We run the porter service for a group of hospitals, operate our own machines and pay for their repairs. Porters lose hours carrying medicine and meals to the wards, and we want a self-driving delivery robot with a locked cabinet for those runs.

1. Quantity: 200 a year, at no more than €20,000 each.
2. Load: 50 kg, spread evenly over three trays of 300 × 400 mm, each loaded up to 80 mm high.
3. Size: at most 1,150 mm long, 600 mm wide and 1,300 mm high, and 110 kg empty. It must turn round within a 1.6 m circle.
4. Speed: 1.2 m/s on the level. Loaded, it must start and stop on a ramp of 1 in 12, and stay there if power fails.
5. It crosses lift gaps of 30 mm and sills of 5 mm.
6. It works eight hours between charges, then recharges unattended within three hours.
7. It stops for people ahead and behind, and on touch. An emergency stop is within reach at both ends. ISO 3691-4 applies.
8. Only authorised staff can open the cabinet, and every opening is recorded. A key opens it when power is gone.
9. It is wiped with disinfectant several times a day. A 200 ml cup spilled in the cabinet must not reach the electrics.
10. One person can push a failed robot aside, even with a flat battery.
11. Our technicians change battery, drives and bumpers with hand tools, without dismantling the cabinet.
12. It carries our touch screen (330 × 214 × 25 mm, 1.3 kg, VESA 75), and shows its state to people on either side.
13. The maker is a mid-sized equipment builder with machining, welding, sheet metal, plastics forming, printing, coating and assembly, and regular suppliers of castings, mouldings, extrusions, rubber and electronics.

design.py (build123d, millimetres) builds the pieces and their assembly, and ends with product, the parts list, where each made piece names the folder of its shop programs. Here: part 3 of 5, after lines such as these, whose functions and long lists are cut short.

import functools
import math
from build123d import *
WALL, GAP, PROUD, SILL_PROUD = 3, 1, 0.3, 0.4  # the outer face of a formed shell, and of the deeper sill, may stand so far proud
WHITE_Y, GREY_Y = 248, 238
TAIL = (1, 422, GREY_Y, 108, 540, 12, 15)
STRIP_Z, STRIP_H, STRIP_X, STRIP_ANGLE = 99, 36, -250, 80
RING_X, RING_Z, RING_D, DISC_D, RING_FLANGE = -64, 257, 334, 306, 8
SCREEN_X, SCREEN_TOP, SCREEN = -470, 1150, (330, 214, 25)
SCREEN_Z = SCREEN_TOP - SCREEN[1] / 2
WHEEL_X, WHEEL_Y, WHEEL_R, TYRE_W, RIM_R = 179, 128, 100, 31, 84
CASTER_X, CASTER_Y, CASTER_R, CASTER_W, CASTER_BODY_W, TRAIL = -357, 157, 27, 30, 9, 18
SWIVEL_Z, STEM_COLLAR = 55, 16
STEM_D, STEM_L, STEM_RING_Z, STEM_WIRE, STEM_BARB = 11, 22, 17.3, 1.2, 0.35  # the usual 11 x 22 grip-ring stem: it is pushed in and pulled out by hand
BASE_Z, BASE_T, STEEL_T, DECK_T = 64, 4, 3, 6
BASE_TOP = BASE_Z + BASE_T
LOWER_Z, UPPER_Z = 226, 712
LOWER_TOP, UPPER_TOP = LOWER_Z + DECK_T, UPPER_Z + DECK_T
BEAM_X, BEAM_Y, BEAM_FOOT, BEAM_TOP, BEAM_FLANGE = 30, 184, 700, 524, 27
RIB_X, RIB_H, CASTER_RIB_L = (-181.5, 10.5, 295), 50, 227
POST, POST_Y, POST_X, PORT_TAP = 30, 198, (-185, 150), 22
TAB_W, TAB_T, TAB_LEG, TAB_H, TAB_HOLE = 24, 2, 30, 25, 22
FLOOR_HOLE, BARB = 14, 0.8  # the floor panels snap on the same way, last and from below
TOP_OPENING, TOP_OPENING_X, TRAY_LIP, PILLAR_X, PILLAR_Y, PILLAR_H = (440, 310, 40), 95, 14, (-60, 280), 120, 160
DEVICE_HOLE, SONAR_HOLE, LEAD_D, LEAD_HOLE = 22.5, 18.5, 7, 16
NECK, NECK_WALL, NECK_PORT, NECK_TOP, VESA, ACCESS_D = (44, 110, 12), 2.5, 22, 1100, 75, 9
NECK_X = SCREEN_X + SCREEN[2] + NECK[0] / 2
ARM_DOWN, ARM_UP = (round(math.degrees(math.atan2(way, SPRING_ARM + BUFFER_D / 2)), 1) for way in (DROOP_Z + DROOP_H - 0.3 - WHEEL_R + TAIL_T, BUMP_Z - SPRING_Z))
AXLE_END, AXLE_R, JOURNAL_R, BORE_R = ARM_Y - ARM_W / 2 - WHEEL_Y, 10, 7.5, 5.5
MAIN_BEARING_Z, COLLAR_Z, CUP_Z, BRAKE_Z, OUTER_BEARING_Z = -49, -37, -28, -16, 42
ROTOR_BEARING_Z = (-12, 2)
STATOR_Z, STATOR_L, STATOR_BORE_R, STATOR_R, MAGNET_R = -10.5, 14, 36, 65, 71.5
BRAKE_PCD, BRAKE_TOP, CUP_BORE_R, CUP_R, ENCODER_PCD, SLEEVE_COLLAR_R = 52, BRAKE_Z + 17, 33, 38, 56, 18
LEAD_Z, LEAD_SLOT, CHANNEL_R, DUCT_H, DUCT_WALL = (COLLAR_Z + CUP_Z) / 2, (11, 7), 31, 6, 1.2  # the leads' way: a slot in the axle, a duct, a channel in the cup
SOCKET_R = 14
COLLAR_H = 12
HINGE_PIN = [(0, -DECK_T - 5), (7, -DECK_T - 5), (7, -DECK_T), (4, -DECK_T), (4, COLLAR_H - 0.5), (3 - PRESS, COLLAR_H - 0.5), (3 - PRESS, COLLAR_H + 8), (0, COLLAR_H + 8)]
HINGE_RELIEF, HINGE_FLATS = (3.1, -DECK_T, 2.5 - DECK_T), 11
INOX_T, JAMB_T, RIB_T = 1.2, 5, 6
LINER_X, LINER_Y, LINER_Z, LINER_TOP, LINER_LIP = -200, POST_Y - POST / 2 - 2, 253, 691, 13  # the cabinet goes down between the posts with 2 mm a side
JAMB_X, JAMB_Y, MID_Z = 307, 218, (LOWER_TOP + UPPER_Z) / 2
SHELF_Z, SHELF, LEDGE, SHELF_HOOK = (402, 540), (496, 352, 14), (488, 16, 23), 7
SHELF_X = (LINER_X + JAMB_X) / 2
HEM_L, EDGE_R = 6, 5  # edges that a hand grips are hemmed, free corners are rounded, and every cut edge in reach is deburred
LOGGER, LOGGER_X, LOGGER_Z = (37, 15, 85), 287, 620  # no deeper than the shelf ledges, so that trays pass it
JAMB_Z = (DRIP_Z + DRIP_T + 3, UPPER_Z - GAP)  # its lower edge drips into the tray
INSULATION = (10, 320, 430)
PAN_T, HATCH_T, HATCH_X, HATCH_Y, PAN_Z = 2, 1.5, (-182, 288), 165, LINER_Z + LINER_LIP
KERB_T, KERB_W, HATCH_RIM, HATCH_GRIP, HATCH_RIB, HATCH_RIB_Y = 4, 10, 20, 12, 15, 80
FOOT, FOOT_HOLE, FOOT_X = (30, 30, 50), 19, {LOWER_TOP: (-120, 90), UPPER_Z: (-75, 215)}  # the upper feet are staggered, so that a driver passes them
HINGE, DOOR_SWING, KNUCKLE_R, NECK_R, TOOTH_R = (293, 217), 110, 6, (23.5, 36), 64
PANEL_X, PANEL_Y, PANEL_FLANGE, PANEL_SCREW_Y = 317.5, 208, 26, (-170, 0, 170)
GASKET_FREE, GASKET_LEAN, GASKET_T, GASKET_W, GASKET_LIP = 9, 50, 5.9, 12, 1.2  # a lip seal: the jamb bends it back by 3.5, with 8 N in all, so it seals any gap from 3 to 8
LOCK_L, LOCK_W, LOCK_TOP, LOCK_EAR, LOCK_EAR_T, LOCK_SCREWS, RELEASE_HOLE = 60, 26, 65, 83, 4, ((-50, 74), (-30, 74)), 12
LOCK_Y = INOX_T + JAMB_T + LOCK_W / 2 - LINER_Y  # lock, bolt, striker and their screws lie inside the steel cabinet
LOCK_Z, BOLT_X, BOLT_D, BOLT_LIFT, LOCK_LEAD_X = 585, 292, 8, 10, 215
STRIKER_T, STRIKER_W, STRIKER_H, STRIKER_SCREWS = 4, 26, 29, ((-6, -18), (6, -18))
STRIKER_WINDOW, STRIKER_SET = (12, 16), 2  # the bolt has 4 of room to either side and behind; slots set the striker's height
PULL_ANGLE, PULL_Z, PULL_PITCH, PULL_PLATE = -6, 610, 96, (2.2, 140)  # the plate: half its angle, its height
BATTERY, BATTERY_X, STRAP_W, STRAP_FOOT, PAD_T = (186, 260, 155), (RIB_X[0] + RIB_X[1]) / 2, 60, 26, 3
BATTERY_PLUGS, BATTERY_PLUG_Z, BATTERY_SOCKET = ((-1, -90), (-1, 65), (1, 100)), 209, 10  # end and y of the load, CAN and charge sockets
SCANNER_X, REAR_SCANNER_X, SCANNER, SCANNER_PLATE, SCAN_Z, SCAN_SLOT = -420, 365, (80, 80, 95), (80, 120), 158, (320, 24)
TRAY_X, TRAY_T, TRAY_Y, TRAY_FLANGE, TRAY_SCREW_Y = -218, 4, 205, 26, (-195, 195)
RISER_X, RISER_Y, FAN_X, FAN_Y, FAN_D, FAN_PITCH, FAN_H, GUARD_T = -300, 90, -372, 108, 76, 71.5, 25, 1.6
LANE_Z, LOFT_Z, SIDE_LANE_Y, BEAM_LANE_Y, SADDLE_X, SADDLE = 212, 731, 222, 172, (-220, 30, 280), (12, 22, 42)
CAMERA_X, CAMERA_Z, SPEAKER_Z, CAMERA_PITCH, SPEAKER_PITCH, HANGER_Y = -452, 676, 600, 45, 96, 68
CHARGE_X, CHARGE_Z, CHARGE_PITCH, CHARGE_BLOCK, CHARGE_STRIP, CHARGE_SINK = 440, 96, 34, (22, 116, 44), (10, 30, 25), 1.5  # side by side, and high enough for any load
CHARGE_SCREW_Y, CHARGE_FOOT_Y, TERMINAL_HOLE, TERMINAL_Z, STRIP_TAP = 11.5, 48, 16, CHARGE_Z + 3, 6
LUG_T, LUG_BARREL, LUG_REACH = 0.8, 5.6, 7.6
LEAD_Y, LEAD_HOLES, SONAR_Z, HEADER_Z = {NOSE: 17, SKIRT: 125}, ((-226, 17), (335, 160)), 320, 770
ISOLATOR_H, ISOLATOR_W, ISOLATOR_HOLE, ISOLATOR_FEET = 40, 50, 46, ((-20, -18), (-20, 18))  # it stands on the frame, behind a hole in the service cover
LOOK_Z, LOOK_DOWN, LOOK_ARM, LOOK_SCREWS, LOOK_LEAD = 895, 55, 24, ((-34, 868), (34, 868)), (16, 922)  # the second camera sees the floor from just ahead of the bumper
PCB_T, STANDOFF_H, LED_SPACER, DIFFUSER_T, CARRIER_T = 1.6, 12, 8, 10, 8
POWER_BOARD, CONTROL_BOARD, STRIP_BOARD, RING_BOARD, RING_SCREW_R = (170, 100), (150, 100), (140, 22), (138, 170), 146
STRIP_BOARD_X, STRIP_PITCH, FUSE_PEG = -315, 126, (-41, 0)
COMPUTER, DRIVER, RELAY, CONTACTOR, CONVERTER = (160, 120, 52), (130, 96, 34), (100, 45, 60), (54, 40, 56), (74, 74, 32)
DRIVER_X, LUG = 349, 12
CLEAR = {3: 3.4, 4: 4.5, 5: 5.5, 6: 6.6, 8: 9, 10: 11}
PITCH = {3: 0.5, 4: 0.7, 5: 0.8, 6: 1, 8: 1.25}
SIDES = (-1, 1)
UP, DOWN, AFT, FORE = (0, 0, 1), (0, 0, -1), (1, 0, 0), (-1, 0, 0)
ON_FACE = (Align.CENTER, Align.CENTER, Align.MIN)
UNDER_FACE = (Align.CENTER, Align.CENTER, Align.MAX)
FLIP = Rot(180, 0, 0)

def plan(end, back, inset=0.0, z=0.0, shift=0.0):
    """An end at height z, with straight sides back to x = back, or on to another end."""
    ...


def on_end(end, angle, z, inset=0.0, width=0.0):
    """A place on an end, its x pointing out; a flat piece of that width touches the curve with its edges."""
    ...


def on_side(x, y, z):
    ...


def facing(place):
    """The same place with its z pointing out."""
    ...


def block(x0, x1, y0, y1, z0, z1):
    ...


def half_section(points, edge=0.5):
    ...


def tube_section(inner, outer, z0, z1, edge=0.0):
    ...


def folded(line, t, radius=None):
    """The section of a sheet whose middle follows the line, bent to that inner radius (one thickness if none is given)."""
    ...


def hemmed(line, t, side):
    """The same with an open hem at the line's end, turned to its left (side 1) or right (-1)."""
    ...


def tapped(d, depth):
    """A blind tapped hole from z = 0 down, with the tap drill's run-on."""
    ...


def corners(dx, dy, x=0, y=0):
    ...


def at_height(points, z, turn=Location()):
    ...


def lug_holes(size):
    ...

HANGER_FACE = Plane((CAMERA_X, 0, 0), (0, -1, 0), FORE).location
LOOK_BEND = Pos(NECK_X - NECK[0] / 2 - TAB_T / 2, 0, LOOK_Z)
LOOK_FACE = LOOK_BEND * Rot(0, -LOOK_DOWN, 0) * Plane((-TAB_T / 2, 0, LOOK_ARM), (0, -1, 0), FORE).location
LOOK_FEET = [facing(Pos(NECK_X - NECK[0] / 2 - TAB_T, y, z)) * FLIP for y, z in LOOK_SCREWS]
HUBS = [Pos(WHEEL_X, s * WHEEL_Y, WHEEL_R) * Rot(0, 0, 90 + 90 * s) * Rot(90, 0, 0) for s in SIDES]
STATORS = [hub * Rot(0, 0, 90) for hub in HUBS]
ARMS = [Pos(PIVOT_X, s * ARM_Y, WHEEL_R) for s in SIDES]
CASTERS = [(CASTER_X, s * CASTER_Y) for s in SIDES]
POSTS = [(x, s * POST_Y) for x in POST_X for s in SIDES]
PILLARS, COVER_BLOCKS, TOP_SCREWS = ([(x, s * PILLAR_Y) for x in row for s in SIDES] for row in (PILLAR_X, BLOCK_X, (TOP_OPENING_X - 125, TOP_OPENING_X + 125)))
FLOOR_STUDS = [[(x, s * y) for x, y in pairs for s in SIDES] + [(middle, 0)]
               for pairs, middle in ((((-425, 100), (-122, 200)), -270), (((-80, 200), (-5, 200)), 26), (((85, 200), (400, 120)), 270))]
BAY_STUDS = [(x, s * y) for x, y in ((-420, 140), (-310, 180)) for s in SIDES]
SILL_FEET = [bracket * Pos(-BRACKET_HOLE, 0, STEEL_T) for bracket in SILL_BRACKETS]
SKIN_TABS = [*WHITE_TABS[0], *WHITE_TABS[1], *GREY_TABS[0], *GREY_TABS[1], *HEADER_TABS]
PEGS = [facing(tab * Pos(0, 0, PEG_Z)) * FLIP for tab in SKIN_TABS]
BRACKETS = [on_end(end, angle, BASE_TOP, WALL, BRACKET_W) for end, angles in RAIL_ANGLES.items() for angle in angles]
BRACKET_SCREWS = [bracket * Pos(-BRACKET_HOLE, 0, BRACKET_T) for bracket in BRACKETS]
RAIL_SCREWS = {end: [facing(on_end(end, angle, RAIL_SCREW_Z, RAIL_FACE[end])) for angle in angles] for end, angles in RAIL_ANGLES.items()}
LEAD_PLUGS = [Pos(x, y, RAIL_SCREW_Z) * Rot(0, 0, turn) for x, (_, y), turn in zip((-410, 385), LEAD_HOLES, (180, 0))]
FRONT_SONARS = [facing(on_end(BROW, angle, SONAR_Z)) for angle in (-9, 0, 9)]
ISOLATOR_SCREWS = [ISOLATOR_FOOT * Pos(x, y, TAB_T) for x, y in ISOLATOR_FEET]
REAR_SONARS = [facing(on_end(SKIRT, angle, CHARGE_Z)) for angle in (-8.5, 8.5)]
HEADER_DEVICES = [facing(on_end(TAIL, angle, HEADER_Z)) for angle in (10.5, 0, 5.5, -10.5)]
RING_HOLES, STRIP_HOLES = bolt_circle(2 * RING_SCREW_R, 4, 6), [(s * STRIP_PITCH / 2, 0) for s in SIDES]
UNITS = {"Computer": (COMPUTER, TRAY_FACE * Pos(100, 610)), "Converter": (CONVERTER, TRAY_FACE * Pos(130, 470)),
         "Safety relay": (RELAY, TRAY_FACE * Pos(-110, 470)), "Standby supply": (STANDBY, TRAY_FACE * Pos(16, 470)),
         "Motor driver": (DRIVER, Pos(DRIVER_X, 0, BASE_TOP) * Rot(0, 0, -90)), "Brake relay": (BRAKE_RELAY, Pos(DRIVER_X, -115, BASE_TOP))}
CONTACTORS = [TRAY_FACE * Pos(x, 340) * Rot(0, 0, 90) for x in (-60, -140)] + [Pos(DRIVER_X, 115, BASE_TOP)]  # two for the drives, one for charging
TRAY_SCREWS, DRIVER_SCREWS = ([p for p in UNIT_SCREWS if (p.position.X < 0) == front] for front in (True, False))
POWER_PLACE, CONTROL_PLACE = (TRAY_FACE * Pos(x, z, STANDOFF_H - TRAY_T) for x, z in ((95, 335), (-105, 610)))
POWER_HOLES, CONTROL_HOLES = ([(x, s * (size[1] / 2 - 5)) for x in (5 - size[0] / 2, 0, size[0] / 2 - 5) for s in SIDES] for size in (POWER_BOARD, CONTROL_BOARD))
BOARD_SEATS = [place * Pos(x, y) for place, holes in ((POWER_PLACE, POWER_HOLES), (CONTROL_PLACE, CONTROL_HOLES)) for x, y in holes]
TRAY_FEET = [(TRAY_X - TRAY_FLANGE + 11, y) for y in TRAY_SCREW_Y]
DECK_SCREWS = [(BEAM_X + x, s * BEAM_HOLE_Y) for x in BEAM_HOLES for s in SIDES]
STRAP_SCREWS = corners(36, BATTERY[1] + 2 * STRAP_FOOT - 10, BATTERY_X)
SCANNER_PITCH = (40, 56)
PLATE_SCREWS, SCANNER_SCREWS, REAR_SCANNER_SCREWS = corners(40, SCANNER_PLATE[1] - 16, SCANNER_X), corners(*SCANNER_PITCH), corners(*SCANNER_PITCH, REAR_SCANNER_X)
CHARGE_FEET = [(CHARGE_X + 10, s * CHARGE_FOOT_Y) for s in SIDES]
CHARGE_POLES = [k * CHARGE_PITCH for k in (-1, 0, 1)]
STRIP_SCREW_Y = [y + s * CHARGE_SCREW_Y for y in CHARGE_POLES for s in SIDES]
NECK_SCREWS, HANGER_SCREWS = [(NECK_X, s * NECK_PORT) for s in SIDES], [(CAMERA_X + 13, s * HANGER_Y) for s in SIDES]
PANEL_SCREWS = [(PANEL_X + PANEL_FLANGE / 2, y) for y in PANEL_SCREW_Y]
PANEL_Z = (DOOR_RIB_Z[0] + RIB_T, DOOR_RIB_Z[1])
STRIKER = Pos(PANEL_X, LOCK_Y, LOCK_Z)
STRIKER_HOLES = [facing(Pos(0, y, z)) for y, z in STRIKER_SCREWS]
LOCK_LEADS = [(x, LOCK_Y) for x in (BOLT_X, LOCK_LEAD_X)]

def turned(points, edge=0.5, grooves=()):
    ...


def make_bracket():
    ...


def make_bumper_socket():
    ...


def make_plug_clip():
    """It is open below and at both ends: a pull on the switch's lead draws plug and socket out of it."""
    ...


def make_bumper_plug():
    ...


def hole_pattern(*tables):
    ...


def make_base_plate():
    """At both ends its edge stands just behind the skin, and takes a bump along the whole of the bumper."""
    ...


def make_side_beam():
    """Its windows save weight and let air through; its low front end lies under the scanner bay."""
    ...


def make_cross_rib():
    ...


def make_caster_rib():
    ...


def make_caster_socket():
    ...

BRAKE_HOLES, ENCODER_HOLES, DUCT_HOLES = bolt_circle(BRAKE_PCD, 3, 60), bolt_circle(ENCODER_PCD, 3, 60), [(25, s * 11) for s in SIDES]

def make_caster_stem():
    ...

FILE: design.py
def make_grip_ring():
    with BuildPart() as part:
        with BuildSketch(Plane.XZ):
            with Locations((STEM_D / 2 + STEM_BARB - STEM_WIRE / 2, BASE_Z + STEM_RING_Z)):
                Circle(STEM_WIRE / 2)
        revolve(axis=Axis.Z, revolution_arc=330)
    return part.part


def make_caster_body():
    with BuildPart() as part:
        with BuildSketch(Plane.XZ):
            with Locations((TRAIL, CASTER_R)):
                Circle(CASTER_R - 1.5)
            Polygon((-7, 30), (TRAIL, 30), (TRAIL, 52), (-7, 54), align=None)
        extrude(amount=CASTER_BODY_W / 2, both=True)
        revolve(tube_section(0, 7, SWIVEL_Z - 3, SWIVEL_Z), Axis.Z)
        with Locations((TRAIL, 0, CASTER_R)):
            Cylinder(4, CASTER_W - 12, rotation=(90, 0, 0))
        revolve(tube_section(0, 4.05, SWIVEL_Z - 10.1, SWIVEL_Z), Axis.Z, mode=Mode.SUBTRACT)
    return part.part


def make_caster_wheel():
    inner, outer = CASTER_BODY_W / 2 + 0.3, CASTER_W / 2
    with BuildPart() as part:
        with BuildSketch(Plane.XZ) as section:
            Polygon((4.05, inner), (CASTER_R, inner), (CASTER_R, outer), (17, outer), (15.5, outer - 5), (0, outer - 5), (0, outer - 5.8), (4.05, outer - 5.8), align=None)
            fillet(section.vertices().group_by(Axis.X)[-1], 4.5)
        revolve(axis=Axis.Z)
        revolve(tube_section(15, 18.5, outer - 1.5, outer), Axis.Z, mode=Mode.SUBTRACT)
    return part.part


def make_caster_ring():
    return turned([(16.6, CASTER_W / 2 - 1.5), (18.5, CASTER_W / 2 - 1.5), (18.5, CASTER_W / 2), (16.6, CASTER_W / 2)], 0.3)


# ---- Cabinet and door

def make_liner_side():
    t, y = INOX_T, LINER_Y - INOX_T / 2
    with BuildPart() as part:
        extrude(Plane.XY.offset(LINER_Z) * folded([(JAMB_X, y), (LINER_X - t / 2, y), (LINER_X - t / 2, y - 18)], t), LINER_TOP - LINER_Z, dir=UP)
    return part.part


def make_liner_foot():
    t, (length, width, height) = PAN_T, FOOT
    with BuildPart() as part:
        extrude(Plane.XZ * folded([(length, t / 2), (t / 2, t / 2), (t / 2, height)], t), width / 2, both=True)
        with Locations((FOOT_HOLE, 0)):
            Hole(3.2)
    return part.part


def make_liner_back():
    with BuildPart() as part:
        add(block(LINER_X, LINER_X + INOX_T, 2 * INOX_T - LINER_Y, LINER_Y - 2 * INOX_T, LINER_Z, LINER_TOP))
    return part.part


def pan(t):
    """Floor or ceiling; its face is z = 0."""
    x, y = LINER_X + INOX_T, LINER_Y - INOX_T
    with BuildPart() as part:
        extrude(Plane.YZ.offset(x + 2 * t + 1) * folded([(t / 2 - y, -LINER_LIP), (t / 2 - y, -t / 2), (y - t / 2, -t / 2), (y - t / 2, -LINER_LIP)], t), JAMB_X - x - 2 * t - 1, dir=AFT)
        extrude(Plane.XZ * folded([(x + t / 2, -LINER_LIP), (x + t / 2, -t / 2), (0, -t / 2)], t), y - 2 * t - 1, both=True)
    return part.part


def make_liner_pan():
    """The ceiling, drawn face up; the lock's lead and release cable pass it."""
    with BuildPart() as part:
        add(pan(INOX_T))
        with Locations(*[(x, -y) for x, y in LOCK_LEADS]):
            Hole(LEAD_HOLE / 2)
    return part.part


def make_insulation():
    """It keeps the electronics' heat off the cabinet's back."""
    with BuildPart() as part:
        Box(*INSULATION, align=(Align.MAX, Align.CENTER, Align.CENTER))
    return part.part


def hatch_opening(grow):
    with BuildSketch() as opening:
        with Locations((sum(HATCH_X) / 2, 0)):
            RectangleRounded(HATCH_X[1] - HATCH_X[0] + 2 * grow, 2 * (HATCH_Y + grow), 20 + grow)
    return opening.sketch


def make_floor_pan():
    """A rim for the hatch, under which battery and drives lie."""
    with BuildPart() as part:
        add(pan(PAN_T))
        extrude(hatch_opening(0), -PAN_T, mode=Mode.SUBTRACT)
    return part.part


def make_hatch_kerb():
    """The hatch lies on it, and it leads what runs down the walls past the opening, over the jamb and into the drip tray."""
    with BuildPart() as part:
        extrude(hatch_opening(KERB_W) - hatch_opening(0), KERB_T)
    return part.part


def make_hatch():
    """With its sides welded on, a tub of 3 litres that lifts out by the hemmed lip at its front."""
    t, half = HATCH_T, SHELF[0] / 2 - HATCH_T / 2
    with BuildPart() as part:
        extrude(Plane.XZ * hemmed([(-half, HATCH_RIM), (-half, t / 2), (half, t / 2), (half, HATCH_RIM + t), (half + HATCH_GRIP, HATCH_RIM + t)], t, -1), SHELF[1] / 2, both=True)
    return part.part


def make_hatch_side():
    with BuildPart() as part:
        with BuildSketch(Plane.XZ):
            RectangleRounded(SHELF[0], HATCH_RIM, 2 * HATCH_T, align=(Align.CENTER, Align.MIN))
        extrude(amount=HATCH_T / 2, both=True)
    return part.part


def make_hatch_rib():
    """It stiffens the tub, and its ends locate it in the opening."""
    t = HATCH_T
    with BuildPart() as part:
        extrude(Plane.YZ * folded([(-HATCH_RIB, -t / 2), (-t / 2, -t / 2), (-t / 2, -HATCH_RIB)], t), (HATCH_X[1] - HATCH_X[0]) / 2 - GAP, both=True)
    return part.part


def make_shelf_ledge():
    """A channel, whose upper flange keeps a drawn shelf from tipping."""
    t, (length, depth, height) = INOX_T, LEDGE
    with BuildPart() as part:
        extrude(Plane.YZ * folded([(-depth, -t / 2), (-t / 2, -t / 2), (-t / 2, height + t / 2), (-depth, height + t / 2)], t), length / 2, both=True)
        fillet(part.edges().filter_by(Axis.Z).group_by(Axis.Y)[0], EDGE_R)
    return part.part


def make_shelf():
    """Its back flange hooks down behind the ledges: it comes out only when it is lifted."""
    t, (length, width, height) = INOX_T, SHELF
    x, y = length / 2 - t / 2, width / 2 - t / 2
    with BuildPart() as part:
        extrude(Plane.YZ * folded([(-y, height), (-y, t / 2), (y, t / 2), (y, height)], t), length / 2 - 2 * t - 1, both=True)
        fillet(part.edges().filter_by(Axis.Y).group_by(Axis.Z)[-1], EDGE_R)
        extrude(Plane.XZ * hemmed([(-x, -SHELF_HOOK), (-x, t / 2), (x, t / 2), (x, height)], t, 1), width / 2 - 2 * t - 1, both=True)
    return part.part

def make_jamb():
    with BuildPart() as part:
        with BuildSketch(Plane.YZ.offset(JAMB_X)):
            with Locations((0, sum(JAMB_Z) / 2)):
                RectangleRounded(2 * JAMB_Y, JAMB_Z[1] - JAMB_Z[0], 3)
            with Locations((0, MID_Z)):
                RectangleRounded(2 * (LINER_Y - INOX_T), LINER_TOP - LINER_Z - 2 * LINER_LIP, 2, mode=Mode.SUBTRACT)
            with Locations(*[(LINER_Y + 25, MID_Z + s * (UPPER_Z - MID_Z)) for s in SIDES]):  # for the goosenecks
                RectangleRounded(50, 2 * (COLLAR_H + RIB_T + 3), 2, mode=Mode.SUBTRACT)
        extrude(amount=JAMB_T)
    return part.part


def make_door_rib():
    """The gooseneck swings the door clear of the grey side; its tooth meets the jamb when the door is open."""
    def polar(r, angle):
        return HINGE[0] + r * math.cos(math.radians(angle)), HINGE[1] + r * math.sin(math.radians(angle))

    strike = -math.degrees(math.acos((JAMB_X - HINGE[0]) / TOOTH_R)) - DOOR_SWING
    spoke, (inner, outer) = 2 - DOOR_SWING, NECK_R
    with BuildPart() as part:
        with BuildSketch():
            add(plan(TAIL, 0, WALL))
            with Locations((PANEL_X - 200, 0)):
                Rectangle(400, 600, mode=Mode.SUBTRACT)
            with BuildLine():
                Polyline(polar(inner, spoke), HINGE, polar(KNUCKLE_R - 0.5, strike - 90), polar(TOOTH_R, strike - 4), polar(TOOTH_R, strike), polar(outer, strike + 7))
                ThreePointArc(polar(outer, strike + 7), polar(outer, -90), polar(outer, -5))
                Line(polar(outer, -5), polar(inner, -5))
                ThreePointArc(polar(inner, -5), polar(inner, -60), polar(inner, spoke))
            make_face()
            with Locations(HINGE):
                Circle(KNUCKLE_R)
                Circle(4, mode=Mode.SUBTRACT)
            with Locations(*PANEL_SCREWS):
                Circle(CLEAR[4] / 2, mode=Mode.SUBTRACT)
        extrude(amount=RIB_T)
    return part.part


def make_door_panel():
    t, (low, high) = INOX_T, PANEL_Z
    with BuildPart() as part:
        line = [(PANEL_X + PANEL_FLANGE, low + t / 2), (PANEL_X + t / 2, low + t / 2), (PANEL_X + t / 2, high - t / 2), (PANEL_X + PANEL_FLANGE, high - t / 2)]
        extrude(Plane.XZ * folded(line, t), PANEL_Y - 2 * t - 1, both=True)
        stiles = [(x, s * (PANEL_Y - t / 2)) for (x, _), s in zip(line, (-1, -1, 1, 1))]
        extrude(Plane.XY.offset(low + 2 * t + 1) * folded(stiles, t), high - low - 4 * t - 2, dir=UP)
        with Locations(*at_height(PANEL_SCREWS, MID_Z)):
            Hole(2.7)
        with Locations(*[STRIKER * hole for hole in STRIKER_HOLES]):
            Hole(CLEAR[4] / 2, 5)
    return part.part


def gasket_outline(grow, depth):
    with BuildSketch(Plane.XY.offset(-depth)) as outline:
        RectangleRounded(2 * (LINER_Y + grow), LINER_TOP - LINER_Z + 2 * (grow - LINER_LIP), 4 + grow)
    return outline.sketch


def make_door_gasket():
    """As fitted, with its lip bent back."""
    length = (GASKET_FREE - GASKET_LIP) / math.sin(math.radians(GASKET_LEAN))
    tip = math.sqrt(length**2 - (GASKET_T - GASKET_LIP) ** 2)
    with BuildPart() as part:
        for root, mode in ((2 * GASKET_LIP, Mode.ADD), (0, Mode.SUBTRACT)):
            loft([gasket_outline(root, GASKET_LIP), gasket_outline(root + tip, GASKET_T)], mode=mode)
        extrude(gasket_outline(GASKET_W, 0) - gasket_outline(0, 0), -GASKET_LIP)
    return part.part


def make_striker():
    """The gasket draws the window's straight front edge against the bolt."""
    t, edge = STRIKER_T, BOLT_X - BOLT_D / 2 - PANEL_X - 0.05
    with BuildPart() as part:
        extrude(Plane.XZ * folded([(edge - 6, 0), (-t / 2, 0), (-t / 2, -STRIKER_H)], t), STRIKER_W / 2, both=True)
        fillet(part.edges().filter_by(Axis.Z).group_by(Axis.X)[0], EDGE_R)
        with BuildSketch():
            with Locations((edge + STRIKER_WINDOW[0] / 2, 0)):
                RectangleRounded(*STRIKER_WINDOW, 2)
        extrude(amount=t, both=True, mode=Mode.SUBTRACT)
        with BuildSketch(*STRIKER_HOLES):
            SlotCenterToCenter(2 * STRIKER_SET, CLEAR[4], rotation=90)
        extrude(amount=-t, mode=Mode.SUBTRACT)
    return part.part


def make_striker_plate():
    """Behind the door's panel, it takes the striker's screws and carries their pull out to the stile."""
    with BuildPart() as part:
        with BuildSketch(Plane.YZ.offset(INOX_T)):
            with Locations((4 - PANEL_Y - LOCK_Y, STRIKER_SCREWS[0][1])):
                RectangleRounded(64, 70, 3, align=(Align.MIN, Align.CENTER))
            add(hole_pattern({4: STRIKER_SCREWS}), mode=Mode.SUBTRACT)
        extrude(amount=STEEL_T)
    return part.part


def make_hinge_pin():
    with BuildPart() as part:
        add(turned(HINGE_PIN, grooves=[HINGE_RELIEF]))
        with Locations(*[(s * (HINGE_FLATS / 2 + 2), 0, -DECK_T - 1) for s in SIDES]):
            Box(4, 16, 5, align=UNDER_FACE, mode=Mode.SUBTRACT)
    return part.part


def make_door_logger():
    with BuildPart() as part:
        Box(*LOGGER, align=(Align.CENTER, Align.MAX, Align.CENTER))
        fillet(part.edges().filter_by(Axis.Y), 4)
    return part.part


def make_logger_magnet():
    with BuildPart() as part:
        Box(4, 10, 30, align=(Align.MAX, Align.CENTER, Align.CENTER))
    return part.part


def make_lock():
    half = LOCK_W / 2
    with BuildPart() as part:
        add([block(-LOCK_L, 0, -half, half, 5, LOCK_TOP), block(-LOCK_L, 0, -half, LOCK_EAR_T - half, LOCK_TOP, LOCK_EAR), block(-LOCK_L - 6, -LOCK_L, -5, 5, 40, 52)])
        with Locations((BOLT_X - JAMB_X, 0)):
            add(make_ring(0, 8, LOCK_EAR - LOCK_TOP, LOCK_TOP))  # takes the release cable's sheath
            add(make_ring(0, BOLT_D + 0.1, 36 + BOLT_LIFT, -4), mode=Mode.SUBTRACT)
        extrude(Plane.XZ * hole_pattern({CLEAR[4]: LOCK_SCREWS}), LOCK_W, mode=Mode.SUBTRACT)
    return part.part


def make_lock_pad():
    """Welded to the cabinet's wall and the jamb's edge; the lock is screwed to it from inside."""
    with BuildPart() as part:
        add(block(-LOCK_L, JAMB_T, 0, JAMB_T, 5, LOCK_EAR))
        fillet(part.edges().filter_by(Axis.Y), 2)
        extrude(Plane.XZ * hole_pattern({4: LOCK_SCREWS}), -JAMB_T, mode=Mode.SUBTRACT)
    return part.part


def make_release_lock():
    with BuildPart() as part:
        add(make_panel_device(22, 36, [(14.5, 0), (14.5, 6)]))
        add(make_ring(0, 14.1, 31, -25), mode=Mode.SUBTRACT)
    return part.part


def make_release_cylinder():
    with BuildPart() as part:
        add(make_ring(0, 14, 31, -25, 0.4))
        Box(2, 8, 20, mode=Mode.SUBTRACT)
    return part.part


def make_lock_bolt():
    """Its bevel lets the striker lift it as the door shuts."""
    with BuildPart() as part:
        Cylinder(BOLT_D / 2, 36, align=ON_FACE)
        with BuildSketch(Plane.XZ):
            Polygon((-2.5, 0), (5, 0), (5, 9), align=None)
        extrude(amount=5, both=True, mode=Mode.SUBTRACT)
    return part.part


def make_door_pull():
    half = PULL_PITCH / 2
    with BuildPart() as part:
        with BuildLine(Plane.YZ) as path:
            FilletPolyline((-half, 0), (-half, 28), (half, 28), (half, 0), radius=12)
        with BuildSketch():
            with Locations((0, -half)):
                Circle(5)
        sweep(path=path.wire())
        with Locations((0, -half), (0, half)):
            Hole(2, 10)
    return part.part


# ---- Electrics and their brackets

def hat(half, height, foot, t):
    """A hat section, half wide inside and that high over all."""
    y = half + t / 2
    return folded([(-half - foot, t / 2), (-y, t / 2), (-y, height - t / 2), (y, height - t / 2), (y, t / 2), (half + foot, t / 2)], t)


def make_battery_strap():
    with BuildPart() as part:
        extrude(Plane.YZ * hat(BATTERY[1] / 2 + 3, BATTERY[2] + PAD_T - 1 + TAB_T, STRAP_FOOT, TAB_T), STRAP_W / 2, both=True)
        with Locations(*[(x - BATTERY_X, y) for x, y in STRAP_SCREWS]):
            Hole(CLEAR[4] / 2)
    return part.part


def make_battery_pad():
    with BuildPart() as part:
        Box(STRAP_W - 4, BATTERY[1] - 20, PAD_T, align=ON_FACE)
    return part.part


def make_scanner_plate():
    """The scanner hangs from it, and lifts out with it."""
    with BuildPart() as part:
        with BuildSketch():
            RectangleRounded(*SCANNER_PLATE, 5)
            with Locations(*[(x - SCANNER_X, y) for x, y in PLATE_SCREWS], *SCANNER_SCREWS):
                Circle(CLEAR[4] / 2, mode=Mode.SUBTRACT)
        extrude(amount=TAB_T)
    return part.part


def make_electronics_tray():
    t, x = TRAY_T, TRAY_X + TRAY_T / 2
    line = [(TRAY_X - TRAY_FLANGE, LOWER_TOP + t / 2), (x, LOWER_TOP + t / 2), (x, UPPER_Z - t / 2), (TRAY_X - TRAY_FLANGE, UPPER_Z - t / 2)]
    with BuildPart() as part:
        extrude(Plane.XZ * folded(line, t, 6), TRAY_Y, both=True)
        for d, places in ((4, TRAY_SCREWS), (4.2, BOARD_SEATS), (CLEAR[5], at_height(TRAY_FEET, LOWER_TOP)), (6.4, at_height(TRAY_FEET, UPPER_Z))):
            with Locations(*places):
                Hole(d / 2, 15)
    return part.part


CAMERA_HOLES, SPEAKER_HOLES = ([(s * pitch / 2, z) for s in SIDES] for pitch, z in ((CAMERA_PITCH, CAMERA_Z), (SPEAKER_PITCH, SPEAKER_Z)))


def make_camera_hanger():
    t = TAB_T
    with BuildPart() as part:
        extrude(Plane.XZ * folded([(CAMERA_X + t / 2, SPEAKER_Z - 25), (CAMERA_X + t / 2, UPPER_Z - t / 2), (CAMERA_X + 20.5, UPPER_Z - t / 2)], t), HANGER_Y + 10, both=True)
        for d, places in ((CLEAR[3], [HANGER_FACE * Pos(p) for p in CAMERA_HOLES + SPEAKER_HOLES]), (14, [HANGER_FACE * Pos(0, z) for z in (CAMERA_Z, SPEAKER_Z)]), (5.4, at_height(HANGER_SCREWS, UPPER_Z))):
            with Locations(*places):
                Hole(d / 2, 4)
    return part.part


def make_camera_bracket():
    ends = [LOOK_BEND * Pos(0, 0, LOOK_SCREWS[0][1] - LOOK_Z - 8), LOOK_BEND, LOOK_FACE * Pos(0, 15, -TAB_T / 2)]
    with BuildPart() as part:
        extrude(Plane.XZ * folded([(end.position.X, end.position.Z) for end in ends], TAB_T), LOOK_SCREWS[1][0] + 8, both=True)
        for d, places in ((CLEAR[3], LOOK_FEET + [LOOK_FACE * Pos(x, 0) for x, _ in CAMERA_HOLES]), (14, [LOOK_FACE])):
            with Locations(*places):
                Hole(d / 2, 4)
    return part.part


def make_isolator_bracket():
    t = TAB_T
    with BuildPart() as part:
        extrude(Plane.XZ * folded([(-TAB_LEG, t / 2), (-t / 2, t / 2), (-t / 2, ISOLATOR_H + ISOLATOR_W / 2)], t), ISOLATOR_W / 2, both=True)
        for d, places in ((CLEAR[4], ISOLATOR_FEET), (DEVICE_HOLE, [facing(Pos(0, 0, ISOLATOR_H))])):
            with Locations(*places):
                Hole(d / 2, 2 * t)
    return part.part


def make_charge_block():
    depth, width, height = CHARGE_BLOCK
    with BuildPart() as part:
        add(block(0, depth, -width / 2, width / 2, 0, height))
        with Locations((depth, 0, CHARGE_Z - BASE_TOP)):
            Box(2 * CHARGE_SINK, width, CHARGE_STRIP[2] + 0.4, mode=Mode.SUBTRACT)
        for d, row, z in ((CLEAR[3], STRIP_SCREW_Y, CHARGE_Z), (TERMINAL_HOLE, CHARGE_POLES, TERMINAL_Z)):
            with Locations(*[facing(Pos(0, y, z - BASE_TOP)) for y in row]):
                Hole(d / 2)
        with Locations(*[Pos(x - CHARGE_X, y) * FLIP for x, y in CHARGE_FEET]):
            add(tapped(5, 14), mode=Mode.SUBTRACT)
    return part.part


def make_charge_strip():
    """Two screws hold it. A third clamps the lead's lug straight on the copper, under a spring washer."""
    with BuildPart() as part:
        Box(*CHARGE_STRIP, align=(Align.MIN, Align.CENTER, Align.CENTER))
        for d, y in ((3, -CHARGE_SCREW_Y), (4, 0), (3, CHARGE_SCREW_Y)):
            with Locations(facing(Pos(0, y)) * FLIP):
                add(tapped(d, STRIP_TAP), mode=Mode.SUBTRACT)
    return part.part


def make_ring_lug():
    with BuildPart() as part:
        add([make_ring(4.3, 9, LUG_T), block(-2.5, 2.5, -LUG_REACH, -3, 0, LUG_T)])
        with Locations((0, -LUG_REACH)):
            Cylinder(LUG_BARREL / 2, 12, align=ON_FACE)
    return part.part


def board(size, holes):
    with BuildPart() as part:
        with BuildSketch():
            RectangleRounded(*size, 2)
            with Locations(*holes):
                Circle(1.6, mode=Mode.SUBTRACT)
        extrude(amount=PCB_T)
    return part.part


def make_power_board():
    with BuildPart() as part:
        add(board(POWER_BOARD, POWER_HOLES))
        with Locations(FUSE_PEG):
            Hole(1.2)
    return part.part


def make_control_board():
    return board(CONTROL_BOARD, CONTROL_HOLES)


def make_strip_board():
    return board(STRIP_BOARD, STRIP_HOLES)


def make_ring_board():
    with BuildPart() as part:
        revolve(tube_section(*RING_BOARD, 0, PCB_T), Axis.Z)
        with Locations(*RING_HOLES):
            Hole(1.6)
    return part.part


def make_unit(size, sockets, fins=False):
    """A boxed unit on its lugs, with a row of keyed sockets on top."""
    length, width, height = size
    with BuildPart() as part:
        Box(length, width, height, align=ON_FACE)
        fillet(part.edges().filter_by(Axis.Z), 3)
        if fins:
            with Locations((0, width / 2, height)):
                with GridLocations(10, 0, int(length / 10) - 1, 1):
                    Box(5, 1.2 * width, 10, mode=Mode.SUBTRACT)
        Box(length + 2 * LUG, width - 6, 3, align=ON_FACE)
        with Locations(*lug_holes(size)):
            Hole(CLEAR[4] / 2)
        with Locations(*[(*socket_at(size, k, sockets), height) for k in range(sockets)]):
            Box(min(14, length / sockets - 3), 10, 6, align=ON_FACE)
    return part.part


def socket_at(size, k, count):
    return (k + 0.5 - count / 2) * (size[0] - 4) / count, -size[1] / 4


def make_isolator():
    with BuildPart() as part:
        add(make_panel_device(22, 48, [(21, 0), (21, 6)]))
        Box(34, 9, 16, align=ON_FACE)
        fillet(part.edges().group_by(Axis.Z)[-1], 3)
    return part.part


def make_battery():
    """Its sockets are sunk in its ends, out of the way of drips; two bow handles lift it straight up through the hatch."""
    with BuildPart() as part:
        Box(*BATTERY, align=ON_FACE)
        fillet(part.edges().filter_by(Axis.Z), 8)
        with Locations(*[(end * BATTERY[0] / 2, y, BATTERY_PLUG_Z - BASE_TOP) for end, y in BATTERY_PLUGS]):
            Box(2 * BATTERY_SOCKET, 30, 16, mode=Mode.SUBTRACT)
        with BuildSketch(*[Plane.YZ.offset(s * STRAP_W) for s in SIDES]):
            with Locations((0, BATTERY[2])):
                add(hat(50, 24, 16, 4))
        extrude(amount=9, both=True)
    return part.part


def make_scanner():
    length, width, height = SCANNER
    with BuildPart() as part:
        Box(length, width, 45, align=ON_FACE)
        fillet(part.edges().filter_by(Axis.Z), 9)
        revolve(half_section([(0, 45), (38, 45), (38, 52), (30, 54), (35, height - 12), (37, height - 12), (37, height), (0, height)], 0), Axis.Z)
        with Locations(*SCANNER_SCREWS):
            Hole(2, 9)
    return part.part


def make_screen():
    with BuildPart() as part:
        with BuildSketch():
            RectangleRounded(*SCREEN[:2], 4)
        extrude(amount=SCREEN[2])
        with Locations((0, 4, SCREEN[2])):
            Box(294, 166, 1, mode=Mode.SUBTRACT)
        with Locations(*corners(VESA, VESA)):  # VESA 75
            Hole(2, 9)
    return part.part


def make_camera():
    with BuildPart() as part:
        with BuildSketch():
            SlotOverall(90, 25)
        extrude(amount=25)
        with Locations(*[(x, 0, 25) for x in (-28, -8, 14, 30)]):
            Hole(4, 1)
        with Locations(*[(x, 0) for x, _ in CAMERA_HOLES]):
            Hole(1.5, 6)
    return part.part


def make_speaker():
    with BuildPart() as part:
        Box(SPEAKER_PITCH + 12, 46, 22, align=ON_FACE)
        fillet(part.edges().filter_by(Axis.Z), 5)
        with Locations((-22, 0, 22), (22, 0, 22)):
            Cone(6, 18, 5, align=UNDER_FACE, mode=Mode.SUBTRACT)
        with Locations(*[(x, 0) for x, _ in SPEAKER_HOLES]):
            Hole(1.5, 6)
    return part.part


def make_fan():
    with BuildPart() as part:
        with BuildSketch():
            RectangleRounded(80, 80, 5)
            Circle(38, mode=Mode.SUBTRACT)
            Circle(16)
            with PolarLocations(27, 7):
                Rectangle(24, 4)
            with Locations(*corners(FAN_PITCH, FAN_PITCH)):
                Circle(CLEAR[4] / 2, mode=Mode.SUBTRACT)
        extrude(amount=FAN_H)
    return part.part


def make_fan_guard():
    with BuildPart() as part:
        with BuildSketch():
            for radius in range(38, 0, -7):
                Circle(radius)
                Circle(radius - GUARD_T, mode=Mode.SUBTRACT)
            for angle in (45, 135):
                Rectangle(FAN_PITCH * math.sqrt(2), 2 * GUARD_T, rotation=angle)
            with Locations(*corners(FAN_PITCH, FAN_PITCH)):
                Circle(4.2)
                Circle(CLEAR[4] / 2, mode=Mode.SUBTRACT)
        extrude(amount=GUARD_T)
    return part.part


def make_saddle():
    length, depth, height = SADDLE
    with BuildPart() as part:
        with BuildSketch(Plane.YZ):
            RectangleRounded(depth, height, 3)
            RectangleRounded(depth - 4, height - 4, 2, mode=Mode.SUBTRACT)
        extrude(amount=length / 2, both=True)
    return part.part


def make_hole_plug():
    """Two legs, whose barbs catch behind the neck's wall."""
    r = ACCESS_D / 2 - 0.05
    with BuildPart() as part:
        revolve(half_section([(r - 0.7, -6), (r - 0.3, -6), (r + 0.45, -NECK_WALL - 0.1), (r, -NECK_WALL - 0.1), (r, 0), (6, 0), (6, 1), (5, 1.5), (0, 1.5), (0, 0), (r - 0.7, 0)], 0), Axis.Z)
        Box(12, 5, 6, align=UNDER_FACE, mode=Mode.SUBTRACT)
    return part.part


def make_grommet(hole, plate):
    r = hole / 2
    return turned([(r - 3, -2), (r + 3, -2), (r + 3, 0), (r, 0), (r, plate), (r + 1, plate), (r + 1, plate + 2), (r - 3, plate + 2)])


def make_panel_device(d, depth, head):
    """A threaded barrel under z = 0, and above it a head of (radius, z) steps."""
    return turned([(0, -depth), (d / 2, -depth), (d / 2, 0), *head, (0, head[-1][1])], 0.6)


# ---- Standard parts

def make_ring(bore, outside, height, z=0.0, edge=0.0):
    with BuildPart() as part:
        revolve(tube_section(bore / 2, outside / 2, z, z + height, edge), Axis.Z)
    return part.part


def make_bush(bore, outside, length, flange, thick):
    return turned([(bore / 2, -length), (outside / 2, -length), (outside / 2, 0), (flange / 2, 0), (flange / 2, thick), (bore / 2, thick)], 0.2)


def make_hexagon(flats, height, bore=0.0, shank=(0, 0), depth=None):
    with BuildPart() as part:
        with BuildSketch():
            RegularPolygon(flats / 2, 6, major_radius=False)
        extrude(amount=height)
        if shank[0]:
            Cylinder(shank[0] / 2, shank[1], align=UNDER_FACE)
        if bore:
            with Locations((0, 0, height)):
                Hole(bore / 2, depth)
    return part.part


def make_pillar():
    with BuildPart() as part:
        add(make_hexagon(22, PILLAR_H))
        with Locations((0, 0, 0), (0, 0, PILLAR_H)):
            Hole(4, PORT_TAP)
    return part.part


@functools.cache
def make_screw(standard, d, length):
    r = d / 2
    if standard == "ISO4762":
        head, top = {3: 5.5, 4: 7, 5: 8.5, 6: 10, 8: 13}[d] / 2, d
        outline = [(r, 0), (head, 0), (head, 0.9 * top), (0.9 * head, top)]
    elif standard == "ISO7380":
        head, top = {3: 5.7, 4: 7.6, 5: 9.5, 6: 10.5, 8: 14}[d] / 2, 0.55 * d
        outline = [(r, 0), (head, 0), (head, 0.15 * top), (0.9 * head, 0.4 * top), (0.42 * head + 0.1, top)]
    else:
        top, outline = 0, [(r, -0.62 * d), (1.12 * d, 0)]
    with BuildPart() as part:
        revolve(half_section([(0, -length), (0.78 * r, -length), (r, 0.11 * d - length), *outline, (0, top)], 0), Axis.Z)
        with BuildSketch(Plane.XY.offset(top)):
            RegularPolygon(0.35 * d, 6)
        extrude(amount=-0.35 * d, mode=Mode.SUBTRACT)
    return part.part


def make_clinch_nut(d, shank, body):
    return turned([(d / 2, -0.9), (shank / 2, -0.9), (shank / 2, 0), (body / 2, 0), (body / 2, 2), (d / 2, 2)], 0)


def make_e_clip():
    with BuildPart() as part:
        add(make_ring(9, 18.5, 1.1))
        add(block(0, 10, -3.8, 3.8, 0, 2), mode=Mode.SUBTRACT)
    return part.part


def copies(places, piece):
    return [place * piece for place in places]


# ---- Words for the product's lists

def named(piece, *numbers):
    return [f"{piece}-{k}" for k in numbers]


def every(piece, count, first=1):
    return named(piece, *range(first, first + count))


def way_of(place, axis=UP):
    return [round(v, 4) for v in (place * Pos(axis)).position - place.position]


def put(names, way=UP, travel=60):
    return {"put": [names] if isinstance(names, str) else names, "from": list(way), "travel": travel}


def through_door(names, *moves):
    return {"put": names, "path": [*moves, [700, 0, 0]]}


def driven(names, places, travel=30):
    """Steps for screws and the like: each comes in along its own axis."""
    ways = {}
    for name, place in zip(names, places):
        ways.setdefault(tuple(v + 0.0 for v in way_of(place)), []).append(name)
    return [put(group, way, travel) for way, group in ways.items()]


def aside(name, first, steps, way=UP, travel=200):
    """A group that is built on its first piece and then fitted as one."""
    return [{"group": name, "steps": [{"put": [first]}, *steps]}, put("@" + name, way, travel)]


def thread(d, z0, z1, male=False, pitch=None, at=(0, 0)):
    return {"male": male, "d": d, "pitch": pitch or PITCH[d], "from": [*at, z0], "to": [*at, z1]}


def made(folder, material, finish, **more):
    return {"folder": folder, "material": material, "finish": finish, **more}


def bought(name, grams, finish="black plastic", material="ABS", **more):
    return {"bought": name, "grams": grams, "finish": finish, "material": material, **more}


def cable(d, colour, *points, body="frame"):
    """A cable along a line of corners, each rounded to three diameters or more."""
    points = [Vector(p) for p in points]
    runs = [b - a for a, b in zip(points, points[1:])]
    through = [(points[0], runs[0])]
    for k, (corner, before, after) in enumerate(zip(points[1:], runs, runs[1:])):
        room = min(before.length * (0.9 if k == 0 else 0.48), after.length * (0.9 if k == len(runs) - 2 else 0.48), max(4 * d, 14))
        through += [(corner - before.normalized() * room, before), (corner + after.normalized() * room, after)]
    through.append((points[-1], runs[-1]))
    return {"d": d, "finish": f"{colour} rubber", "through": [[body, [round(v, 1) for v in p], [round(v, 3) for v in way.normalized()]] for p, way in through]}


SOCKETS = {"Computer": 9, "Converter": 4, "Safety relay": 9, "Standby supply": 2, "Motor driver": 6, "Brake relay": 3}
# Connectors of the two boards, in the boards' own x and y
POWER_PLUGS = {"battery": (-62, -22), "drives": (-62, 22), "computer": (16, 38), "converter": (39, 38), "standby": (62, 38), "logic": (39, -38), "relay": (62, -38)}
CONTROL_PLUGS = {"supply": (-60, 34), "computer": (-36, 38), "header": (22, 38), "relay": (48, 38), "fan": (-18, 38), "lock": (-64, 8), "left lights": (-64, -16), "right lights": (64, -16),
                 "driver": (-40, -38), "battery": (-18, -38), "front sonars": (20, -38), "rear sonars": (46, -38)}
RING_PLUG, STRIP_PLUG = (0, 146), (0, 0)


def socket(unit, k):
    size, place = UNITS[unit]
    return (place * Pos(*socket_at(size, k, SOCKETS[unit]), size[2] + 6)).position


def contact(n, k):
    return (CONTACTORS[n] * Pos(*socket_at(CONTACTOR, k, 3), CONTACTOR[2] + 6)).position


def power(plug):
    return (POWER_PLACE * Pos(*POWER_PLUGS[plug], PCB_T)).position


def control(plug):
    return (CONTROL_PLACE * Pos(*CONTROL_PLUGS[plug], PCB_T)).position


def link(a, b, x=-325):
    """From one socket on the tray to another, in a loop in front of the units."""
    return [a, (x, a.Y, a.Z), (x, b.Y, b.Z), b]


def to_base(a, y, x=RISER_X - 15):
    """From a socket down through the lower deck, over the scanner bay."""
    return [a, (x, a.Y, a.Z), (x, y, min(a.Z - 50, 275)), (x, y, LANE_Z)]


def to_tail(a, y, z, out=0):
    """From a socket down to the lane along a side beam, clear of battery and drives, and on to the tail."""
    lane = math.copysign(BEAM_LANE_Y + out, y)
    return [*to_base(a, y), (-258, y, LANE_Z), (-244, lane, z), (315, lane, z)]


def to_battery(plug, z):
    """From the tail along the +y lane to the battery's charge socket."""
    return [(315, BEAM_LANE_Y + 6, z), (60, BEAM_LANE_Y + 6, z), (60, plug.Y, z), plug + (25, 0, 0), plug]


def onto(a, height):
    """Down into a socket that looks up."""
    return [a + (0, 0, height), a]


def to_top(a, y, x=RISER_X - 30):
    """From a socket up through the upper deck, to the lane under the top cover."""
    return [a, (x, a.Y, a.Z), (x, y, max(a.Z + 50, 665)), (x, y, LOFT_Z)]


def to_neck(a, x, y, z):
    """From a socket up through the grommet and the screen's neck."""
    return [a, (-340, a.Y, a.Z), (NECK_X + x, y, 640), (NECK_X + x, y, z)]


def to_side(a, s, x=-310):
    """From a socket out past the tray's edge, to the lane beside the cabinet."""
    return [a, (x, a.Y, a.Z), (x, s * SIDE_LANE_Y, a.Z)]


def light_cables(s):
    plug, y = control("right lights" if s > 0 else "left lights"), s * SIDE_LANE_Y
    ring, strip = (RING_X, s * (WHITE_Y - DIFFUSER_T - LED_SPACER - PCB_T), RING_Z + RING_PLUG[1]), (STRIP_BOARD_X, s * (WHITE_Y - WALL - CARRIER_T - LED_SPACER - PCB_T), STRIP_Z)
    ways = ([*to_side(plug, s), (RING_X, y, plug.Z), (RING_X, s * 205, ring[2] + 60), (RING_X, s * 205, ring[2]), ring],
            [*to_side(plug, s), (-228, y, plug.Z), (-228, y, 160), (-228, s * 205, strip[2]), (strip[0], s * 205, strip[2]), strip])
    return [cable(1.4, colour, *[Vector(p) + (1.5 * k * (n > 0), 0, 1.5 * k) for n, p in enumerate(way)]) for way in ways for k, colour in enumerate(("red", "blue", "green"), -1)]


def motor_cables(k, s, arm):
    """The units' own leads go through duct and axle into one sleeve."""
    start, axle = socket("Motor driver", 5 * (1 - k)), Vector(WHEEL_X, s * (WHEEL_Y + AXLE_END), WHEEL_R)
    fork, relay = Vector(285, s * 8, 160), socket("Brake relay", 0)
    sleeve = cable(8, "orange", start, (start.X, start.Y, fork.Z), fork, (100, fork.Y, fork.Z), (100, s * 5, WHEEL_R), (WHEEL_X, s * 5, WHEEL_R), axle + (0, s * 45, 0))
    for point in sleeve["through"][-3:]:
        point[0] = arm
    lead = lambda d, colour, x, z, *points: cable(d, colour, *[(HUBS[k] * Pos(p)).position for p in ((x / 2, 0, AXLE_END + 45), (x * 0.8, 0, z), *[(x, *p) for p in points])], body=arm)
    channel, low, high, face = CHANNEL_R + 2.5, CUP_Z - 1.6, CUP_Z - 4.4, STATOR_Z - 1.4
    return [sleeve, cable(2.4, "red", relay, (relay.X, relay.Y, 140), (305, -40, 140), fork),
            *[lead(2.4, colour, x, high, (channel, high), (channel, face), (44, face)) for x, colour in ((-3.9, "orange"), (-1.3, "orange"), (1.3, "orange"), (3.9, "grey"))],  # phases, Halls
            lead(3, "grey", 2, high, (20, low), (channel, low), (channel, BRAKE_TOP)), lead(2.4, "red", -2, high, (20, low), (CHANNEL_R + 1.3, low), (CHANNEL_R + 1.3, BRAKE_Z + 3))]  # encoder, brake


def hub_steps(k):
    """One hub drive, built outward on its axle, clamped in its arm and lowered into its seat."""
    n, place = k + 1, HUBS[k]
    out, back = way_of(place), way_of(place, DOWN)
    one = lambda piece: f"{piece}-{n}"
    rings = lambda bearing, m: [f"{bearing} inner-{m}", f"{bearing} outer-{m}"]
    rotor = aside(f"rotor {n}", one("Rotor sleeve"), [
        put(one("Rotor bell"), out), put(one("Magnet ring"), back), put(one("Encoder ring"), back), put(one("Brake hub"), back),
        put(rings("Rotor bearing", 2 * k + 1), back), put(one("Bearing spacer"), out), put(rings("Rotor bearing", 2 * k + 2), out), put(one("Sun gear"), out)], out, 90)
    # Gear set and wave washer go onto the axle in plain view. The hub follows, and is turned until the ring gear's threads show in its holes.
    wheel = [put([one("Ring gear"), one("Planet carrier")], out), put(one("Wave washer"), out, 30),
             *aside(f"wheel {n}", one("Hub"), [put(one("Tyre"), out, 90), put(rings("Outer bearing", n), back, 90)], out, 100),
             put(every("Gear screw", 4, 4 * k + 1), out, 30), put(one("Hub plug"), out)]
    cover = aside(f"cover {n}", one("Hub cover"), [put(rings("Main bearing", n), out), put(one("Shaft seal"), back)], back, 90)
    arm = aside(f"arm {n}", one("Swing arm"), [put(f"Pivot bush-{2 * k + 1}", (0, -1, 0)), put(f"Pivot bush-{2 * k + 2}", (0, 1, 0))], DOWN, 120)
    drive = aside(f"drive {n}", one("Axle"), [
        put(one("Lead sleeve")), put(one("Cup key")), put(one("Stator cup"), out, 90), put(one("Brake"), out, 90), put(every("Brake screw", 3, 3 * k + 1), back, 30), put(one("Stator"), out, 90),
        put(one("Encoder"), out), put(every("Encoder screw", 3, 3 * k + 1), out, 20), put(one("Lead duct"), back, 90), put(every("Duct screw", 2, 2 * k + 1), back, 20),
        *rotor, put(one("Rotor spacer"), out), put(one("Carrier key")), *wheel, *cover, put(every("Rim screw", 6, 6 * k + 1), back, 20), *arm,
        put(one("Axle clamp")), put(every("Clamp screw", 4, 4 * k + 1), UP, 40)])[0]
    return [drive, {"put": [f"@drive {n}"], "path": [[0, 0, BASE_TOP + 2], [26 * v for v in back], [0, 0, 200]]}, {"put": [one("Pivot pin")], "path": [[69 * v for v in out], [0, 0, 200]]}]


def hub_joins(k):
    n = k + 1
    # "glue" is retaining compound in the drive, and a rubber bond on the stops. The rim is blasted and primed before the tyre is vulcanised on.
    # The bearings' inner rings stand still and are a close push fit (h6) between shoulders: "press"
    pairs = [("Stator cup", "Axle", "press"), ("Stator", "Stator cup", "glue"), ("Rotor bell", "Rotor sleeve", "press"), ("Magnet ring", "Rotor bell", "glue"),
             ("Encoder ring", "Rotor sleeve", "glue"), ("Brake hub", "Rotor sleeve", "glue"), ("Sun gear", "Rotor sleeve", "glue"), ("Hub plug", "Hub", "press"), ("Lead sleeve", "Axle", "glue"),
             ("Tyre", "Hub", "overmould"), ("Shaft seal", "Hub cover", "press"), ("Main bearing inner", "Axle", "press"), ("Main bearing outer", "Hub cover", "press"),
             ("Outer bearing inner", "Axle", "press"), ("Outer bearing outer", "Hub", "press"), ("Bump stop", "Spring cap", "glue"), ("Droop stop", "Rod nut", "glue")]
    twice = [("Rotor bearing inner", "Axle"), ("Rotor bearing outer", "Rotor sleeve"), ("Pivot bush", "Swing arm")]
    return [[f"{a}-{n}", f"{b}-{n}", how] for a, b, how in pairs] + [[f"{a}-{2 * k + m}", f"{b}-{n}", "press"] for a, b in twice for m in (1, 2)]

def hub_bodies(k, side):
    n, both = k + 1, (2 * k + 1, 2 * k + 2)
    each = lambda *pieces: [f"{piece}-{n}" for piece in pieces]
    return {f"{side} arm": each("Swing arm", "Axle clamp", "Axle", "Cup key", "Stator cup", "Stator", "Brake", "Encoder", "Rotor spacer", "Bearing spacer", "Carrier key", "Planet carrier", "Main bearing inner", "Outer bearing inner")
            + each("Lead duct", "Lead sleeve", "Wave washer") + named("Duct screw", *both) + every("Encoder screw", 3, 3 * k + 1)
            + named("Pivot bush", *both) + named("Rotor bearing inner", *both) + every("Clamp screw", 4, 4 * k + 1) + every("Brake screw", 3, 3 * k + 1),
            f"{side} rotor": each("Rotor sleeve", "Rotor bell", "Magnet ring", "Encoder ring", "Brake hub", "Sun gear") + named("Rotor bearing outer", *both),
            f"{side} wheel": each("Hub", "Hub cover", "Tyre", "Ring gear", "Hub plug", "Shaft seal", "Main bearing outer", "Outer bearing outer") + every("Gear screw", 4, 4 * k + 1) + every("Rim screw", 6, 6 * k + 1),
            f"{side} caster": each("Caster body"),
            **{f"{side} caster wheel {m}": [f"Caster wheel-{2 * k + m}", f"Caster ring-{2 * k + m}"] for m in (1, 2)}}


def hub_joints(k, s, side):
    hinge = lambda name, on, at, axis, **more: {"name": name, "type": "hinge", "on": on, "moves": name, "at": list(at), "axis": list(axis), **more}
    centre, across = (WHEEL_X, s * WHEEL_Y, WHEEL_R), (0, -1, 0)
    return [hinge(f"{side} arm", "frame", ARMS[k].position, across, range=[ARM_DOWN, ARM_UP]),
            hinge(f"{side} wheel", f"{side} arm", centre, across), hinge(f"{side} rotor", f"{side} arm", centre, across),
            hinge(f"{side} caster", "frame", (*CASTERS[k], BASE_Z - 10), UP),
            *[hinge(f"{side} caster wheel {m}", f"{side} caster", (CASTER_X + TRAIL, s * CASTER_Y + t * 8, CASTER_R), across) for m, t in zip((1, 2), SIDES)]]


def shell(name, pegs, more, way):
    """A shell with its bonded ball studs, pushed home."""
    return aside(name.lower(), name + "-1", [*driven(named("Ball stud", *pegs), [PEGS[n - 1] for n in pegs]), *more], way, 90)


def tab_steps(z):
    """The tabs of one plate, screwed down while it is open from above."""
    level = [n for n, tab in enumerate(SKIN_TABS, 1) if abs(tab.position.Z - z) < 0.1]
    return [put(named("Panel tab", *level), UP, 30), put(named("Tab screw", *level), UP, 20), *driven(named("Tab grommet", *level), [PEGS[n - 1] * FLIP for n in level], 7)]


def led_steps(board_copy, first, count, way):
    return [put(every("LED spacer", count, first), way, 20), put(board_copy, way, 30), put(every("LED screw", count, first), way, 20)]


def bumper_steps(name, n, end, reach, way):
    caps = [put(f"{name} cap-{m}", way_of(on_end(end, s * reach, 0), (0, s * end[0], 0)), 25) for m, s in zip((1, 2), SIDES)]
    rubber = aside(f"{name.lower()} bumper", f"{name} bumper-1", [put(f"{name} switch-1", [-v for v in way], 100)], way, 100)
    return [put(f"{name} rail-1", way), *driven(every("Rail screw", 4, 4 * n + 1), RAIL_SCREWS[end]), *rubber, *caps, put(f"Bumper plug-{n + 1}", way, 10)]


def panel_devices(names, nuts, places):
    return [*driven(names, places, 70), *driven(nuts, [place * FLIP for place in places], 60)]


WHITE, GREY, BLACK, OPAL, BRIGHT, INOX = "#e9e6e4 plastic", "#83888b plastic", "#1c1c1c plastic", "#8fdcff plastic", "aluminium", "stainless steel"
STEEL, ALLOY, SHEET_ALLOY, STAINLESS, POWDER = "mild steel S235", "aluminium 6061-T6", "aluminium 5052-H32", "stainless steel 304", "dark grey paint"
NAMES = ("left", "right")

if __name__ == "__main__":
    here = Location()
    upside_down = lambda z: Pos(0, 0, 2 * z) * FLIP
    seat = lambda places, z: [place * Pos(0, 0, z) for place in places]
    nut_seats = lambda places, t, sag=0.0: [place * Pos(0, 0, -t - sag) * FLIP for place in places]
    caster_wheels = [Pos(x + TRAIL, y, CASTER_R) * Rot(-90 * s, 0, 0) for x, y in CASTERS for s in SIDES]
    rotor_bearings = [hub * Pos(0, 0, z) for hub in HUBS for z in ROTOR_BEARING_Z]
    brake_screws = [cup * Pos(x, y, CUP_Z) * FLIP for cup in STATORS for x, y in BRAKE_HOLES]
    ledges = [Pos(SHELF_X, s * (LINER_Y - INOX_T), z) * Rot(0, 0, 90 - 90 * s) for z in SHELF_Z for s in SIDES]
    poles = [Pos(CHARGE_X + CHARGE_BLOCK[0] - CHARGE_SINK, y, CHARGE_Z) for y in CHARGE_POLES]
    terminals = [facing(pole) * FLIP for pole in poles]
    hinge_pins = [Pos(*HINGE, LOWER_TOP), Pos(*HINGE, UPPER_Z) * FLIP]
    floor_studs, bay_studs = at_height(sum(FLOOR_STUDS, []), BASE_Z), at_height(BAY_STUDS, LOWER_Z)
    post_screws = at_height(POSTS, LOWER_Z, FLIP) + at_height(POSTS, UPPER_TOP) + at_height(NECK_SCREWS + PILLARS, UPPER_Z, FLIP)
    deck_screws = at_height(DECK_SCREWS, LOWER_TOP) + at_height(TRAY_FEET, UPPER_TOP)
    foot_screws = at_height(STRAP_SCREWS, BASE_TOP + TAB_T) + BRACKET_SCREWS + ISOLATOR_SCREWS + SILL_FEET
    scanner_screws = at_height(PLATE_SCREWS + corners(*SCANNER_PITCH, SCANNER_X), LOWER_TOP + TAB_T)
    panel_screws = at_height(PANEL_SCREWS, PANEL_Z[0] - RIB_T, FLIP) + at_height(PANEL_SCREWS, PANEL_Z[1] + RIB_T)
    panel_nuts = nut_seats(panel_screws, RIB_T + INOX_T)
    camera_screws = nut_seats([HANGER_FACE * Pos(p) for p in CAMERA_HOLES + SPEAKER_HOLES] + [LOOK_FACE * Pos(x, 0) for x, _ in CAMERA_HOLES], TAB_T)
    screen_screws = [facing(Pos(NECK_X - NECK[0] / 2 + NECK_WALL, y, z)) for y, z in corners(VESA, VESA, 0, SCREEN_Z)]
    lock_screws = [facing(on_side(JAMB_X + x, LOCK_Y - LOCK_W / 2 + LOCK_EAR_T, LOCK_Z + z)) * FLIP for x, z in LOCK_SCREWS]
    striker_washers = nut_seats([STRIKER * hole for hole in STRIKER_HOLES], STRIKER_T)
    header_nuts, sonar_nuts = nut_seats(HEADER_DEVICES, WALL, 0.2), nut_seats(FRONT_SONARS + REAR_SONARS, WALL, 0.12)
    assembly = Compound(children=[
        here * make_base_plate(),  # Base plate-1
        *copies([Pos(BEAM_X, s * BEAM_Y, BASE_TOP) * Rot(0, 0, 90 - 90 * s) for s in SIDES], make_side_beam()),  # Side beam
        *copies([Pos(x, 0, BASE_TOP) for x in RIB_X], make_cross_rib()),  # Cross rib
        *copies([Pos(RIB_X[0] - STEEL_T / 2, s * (CASTER_Y - SOCKET_R - STEEL_T), BASE_TOP) for s in SIDES], make_caster_rib()),  # Caster rib
        *copies(at_height(DECK_SCREWS, LOWER_Z - STEEL_T, FLIP), make_clinch_nut(5, 6.4, 8.7)),  # Beam nut
        *copies([Pos(x, s * (BEAM_Y - SADDLE[1] / 2), LANE_Z + 3 - SADDLE[2] / 2) for s in SIDES for x in SADDLE_X], make_saddle()),  # Saddle
        *copies(at_height(LEAD_HOLES, BASE_Z), make_grommet(LEAD_HOLE, BASE_T)),  # Lead grommet
        *copies(floor_studs, make_grommet(FLOOR_HOLE, BASE_T)),  # Floor grommet
        *copies([facing(place) for place in LEAD_PLUGS], make_bumper_socket()),  # Bumper socket
        *copies([facing(place) for place in LEAD_PLUGS], make_plug_clip()),  # Plug clip
        *copies([facing(place) for place in LEAD_PLUGS], make_bumper_plug()),  # Bumper plug
        *copies(BRACKETS, make_bracket()),  # Bumper bracket
        *copies(at_height(CASTERS, BASE_TOP), make_caster_socket()),  # Caster socket
        *copies(at_height(CASTERS, 0), make_caster_stem()),  # Caster stem
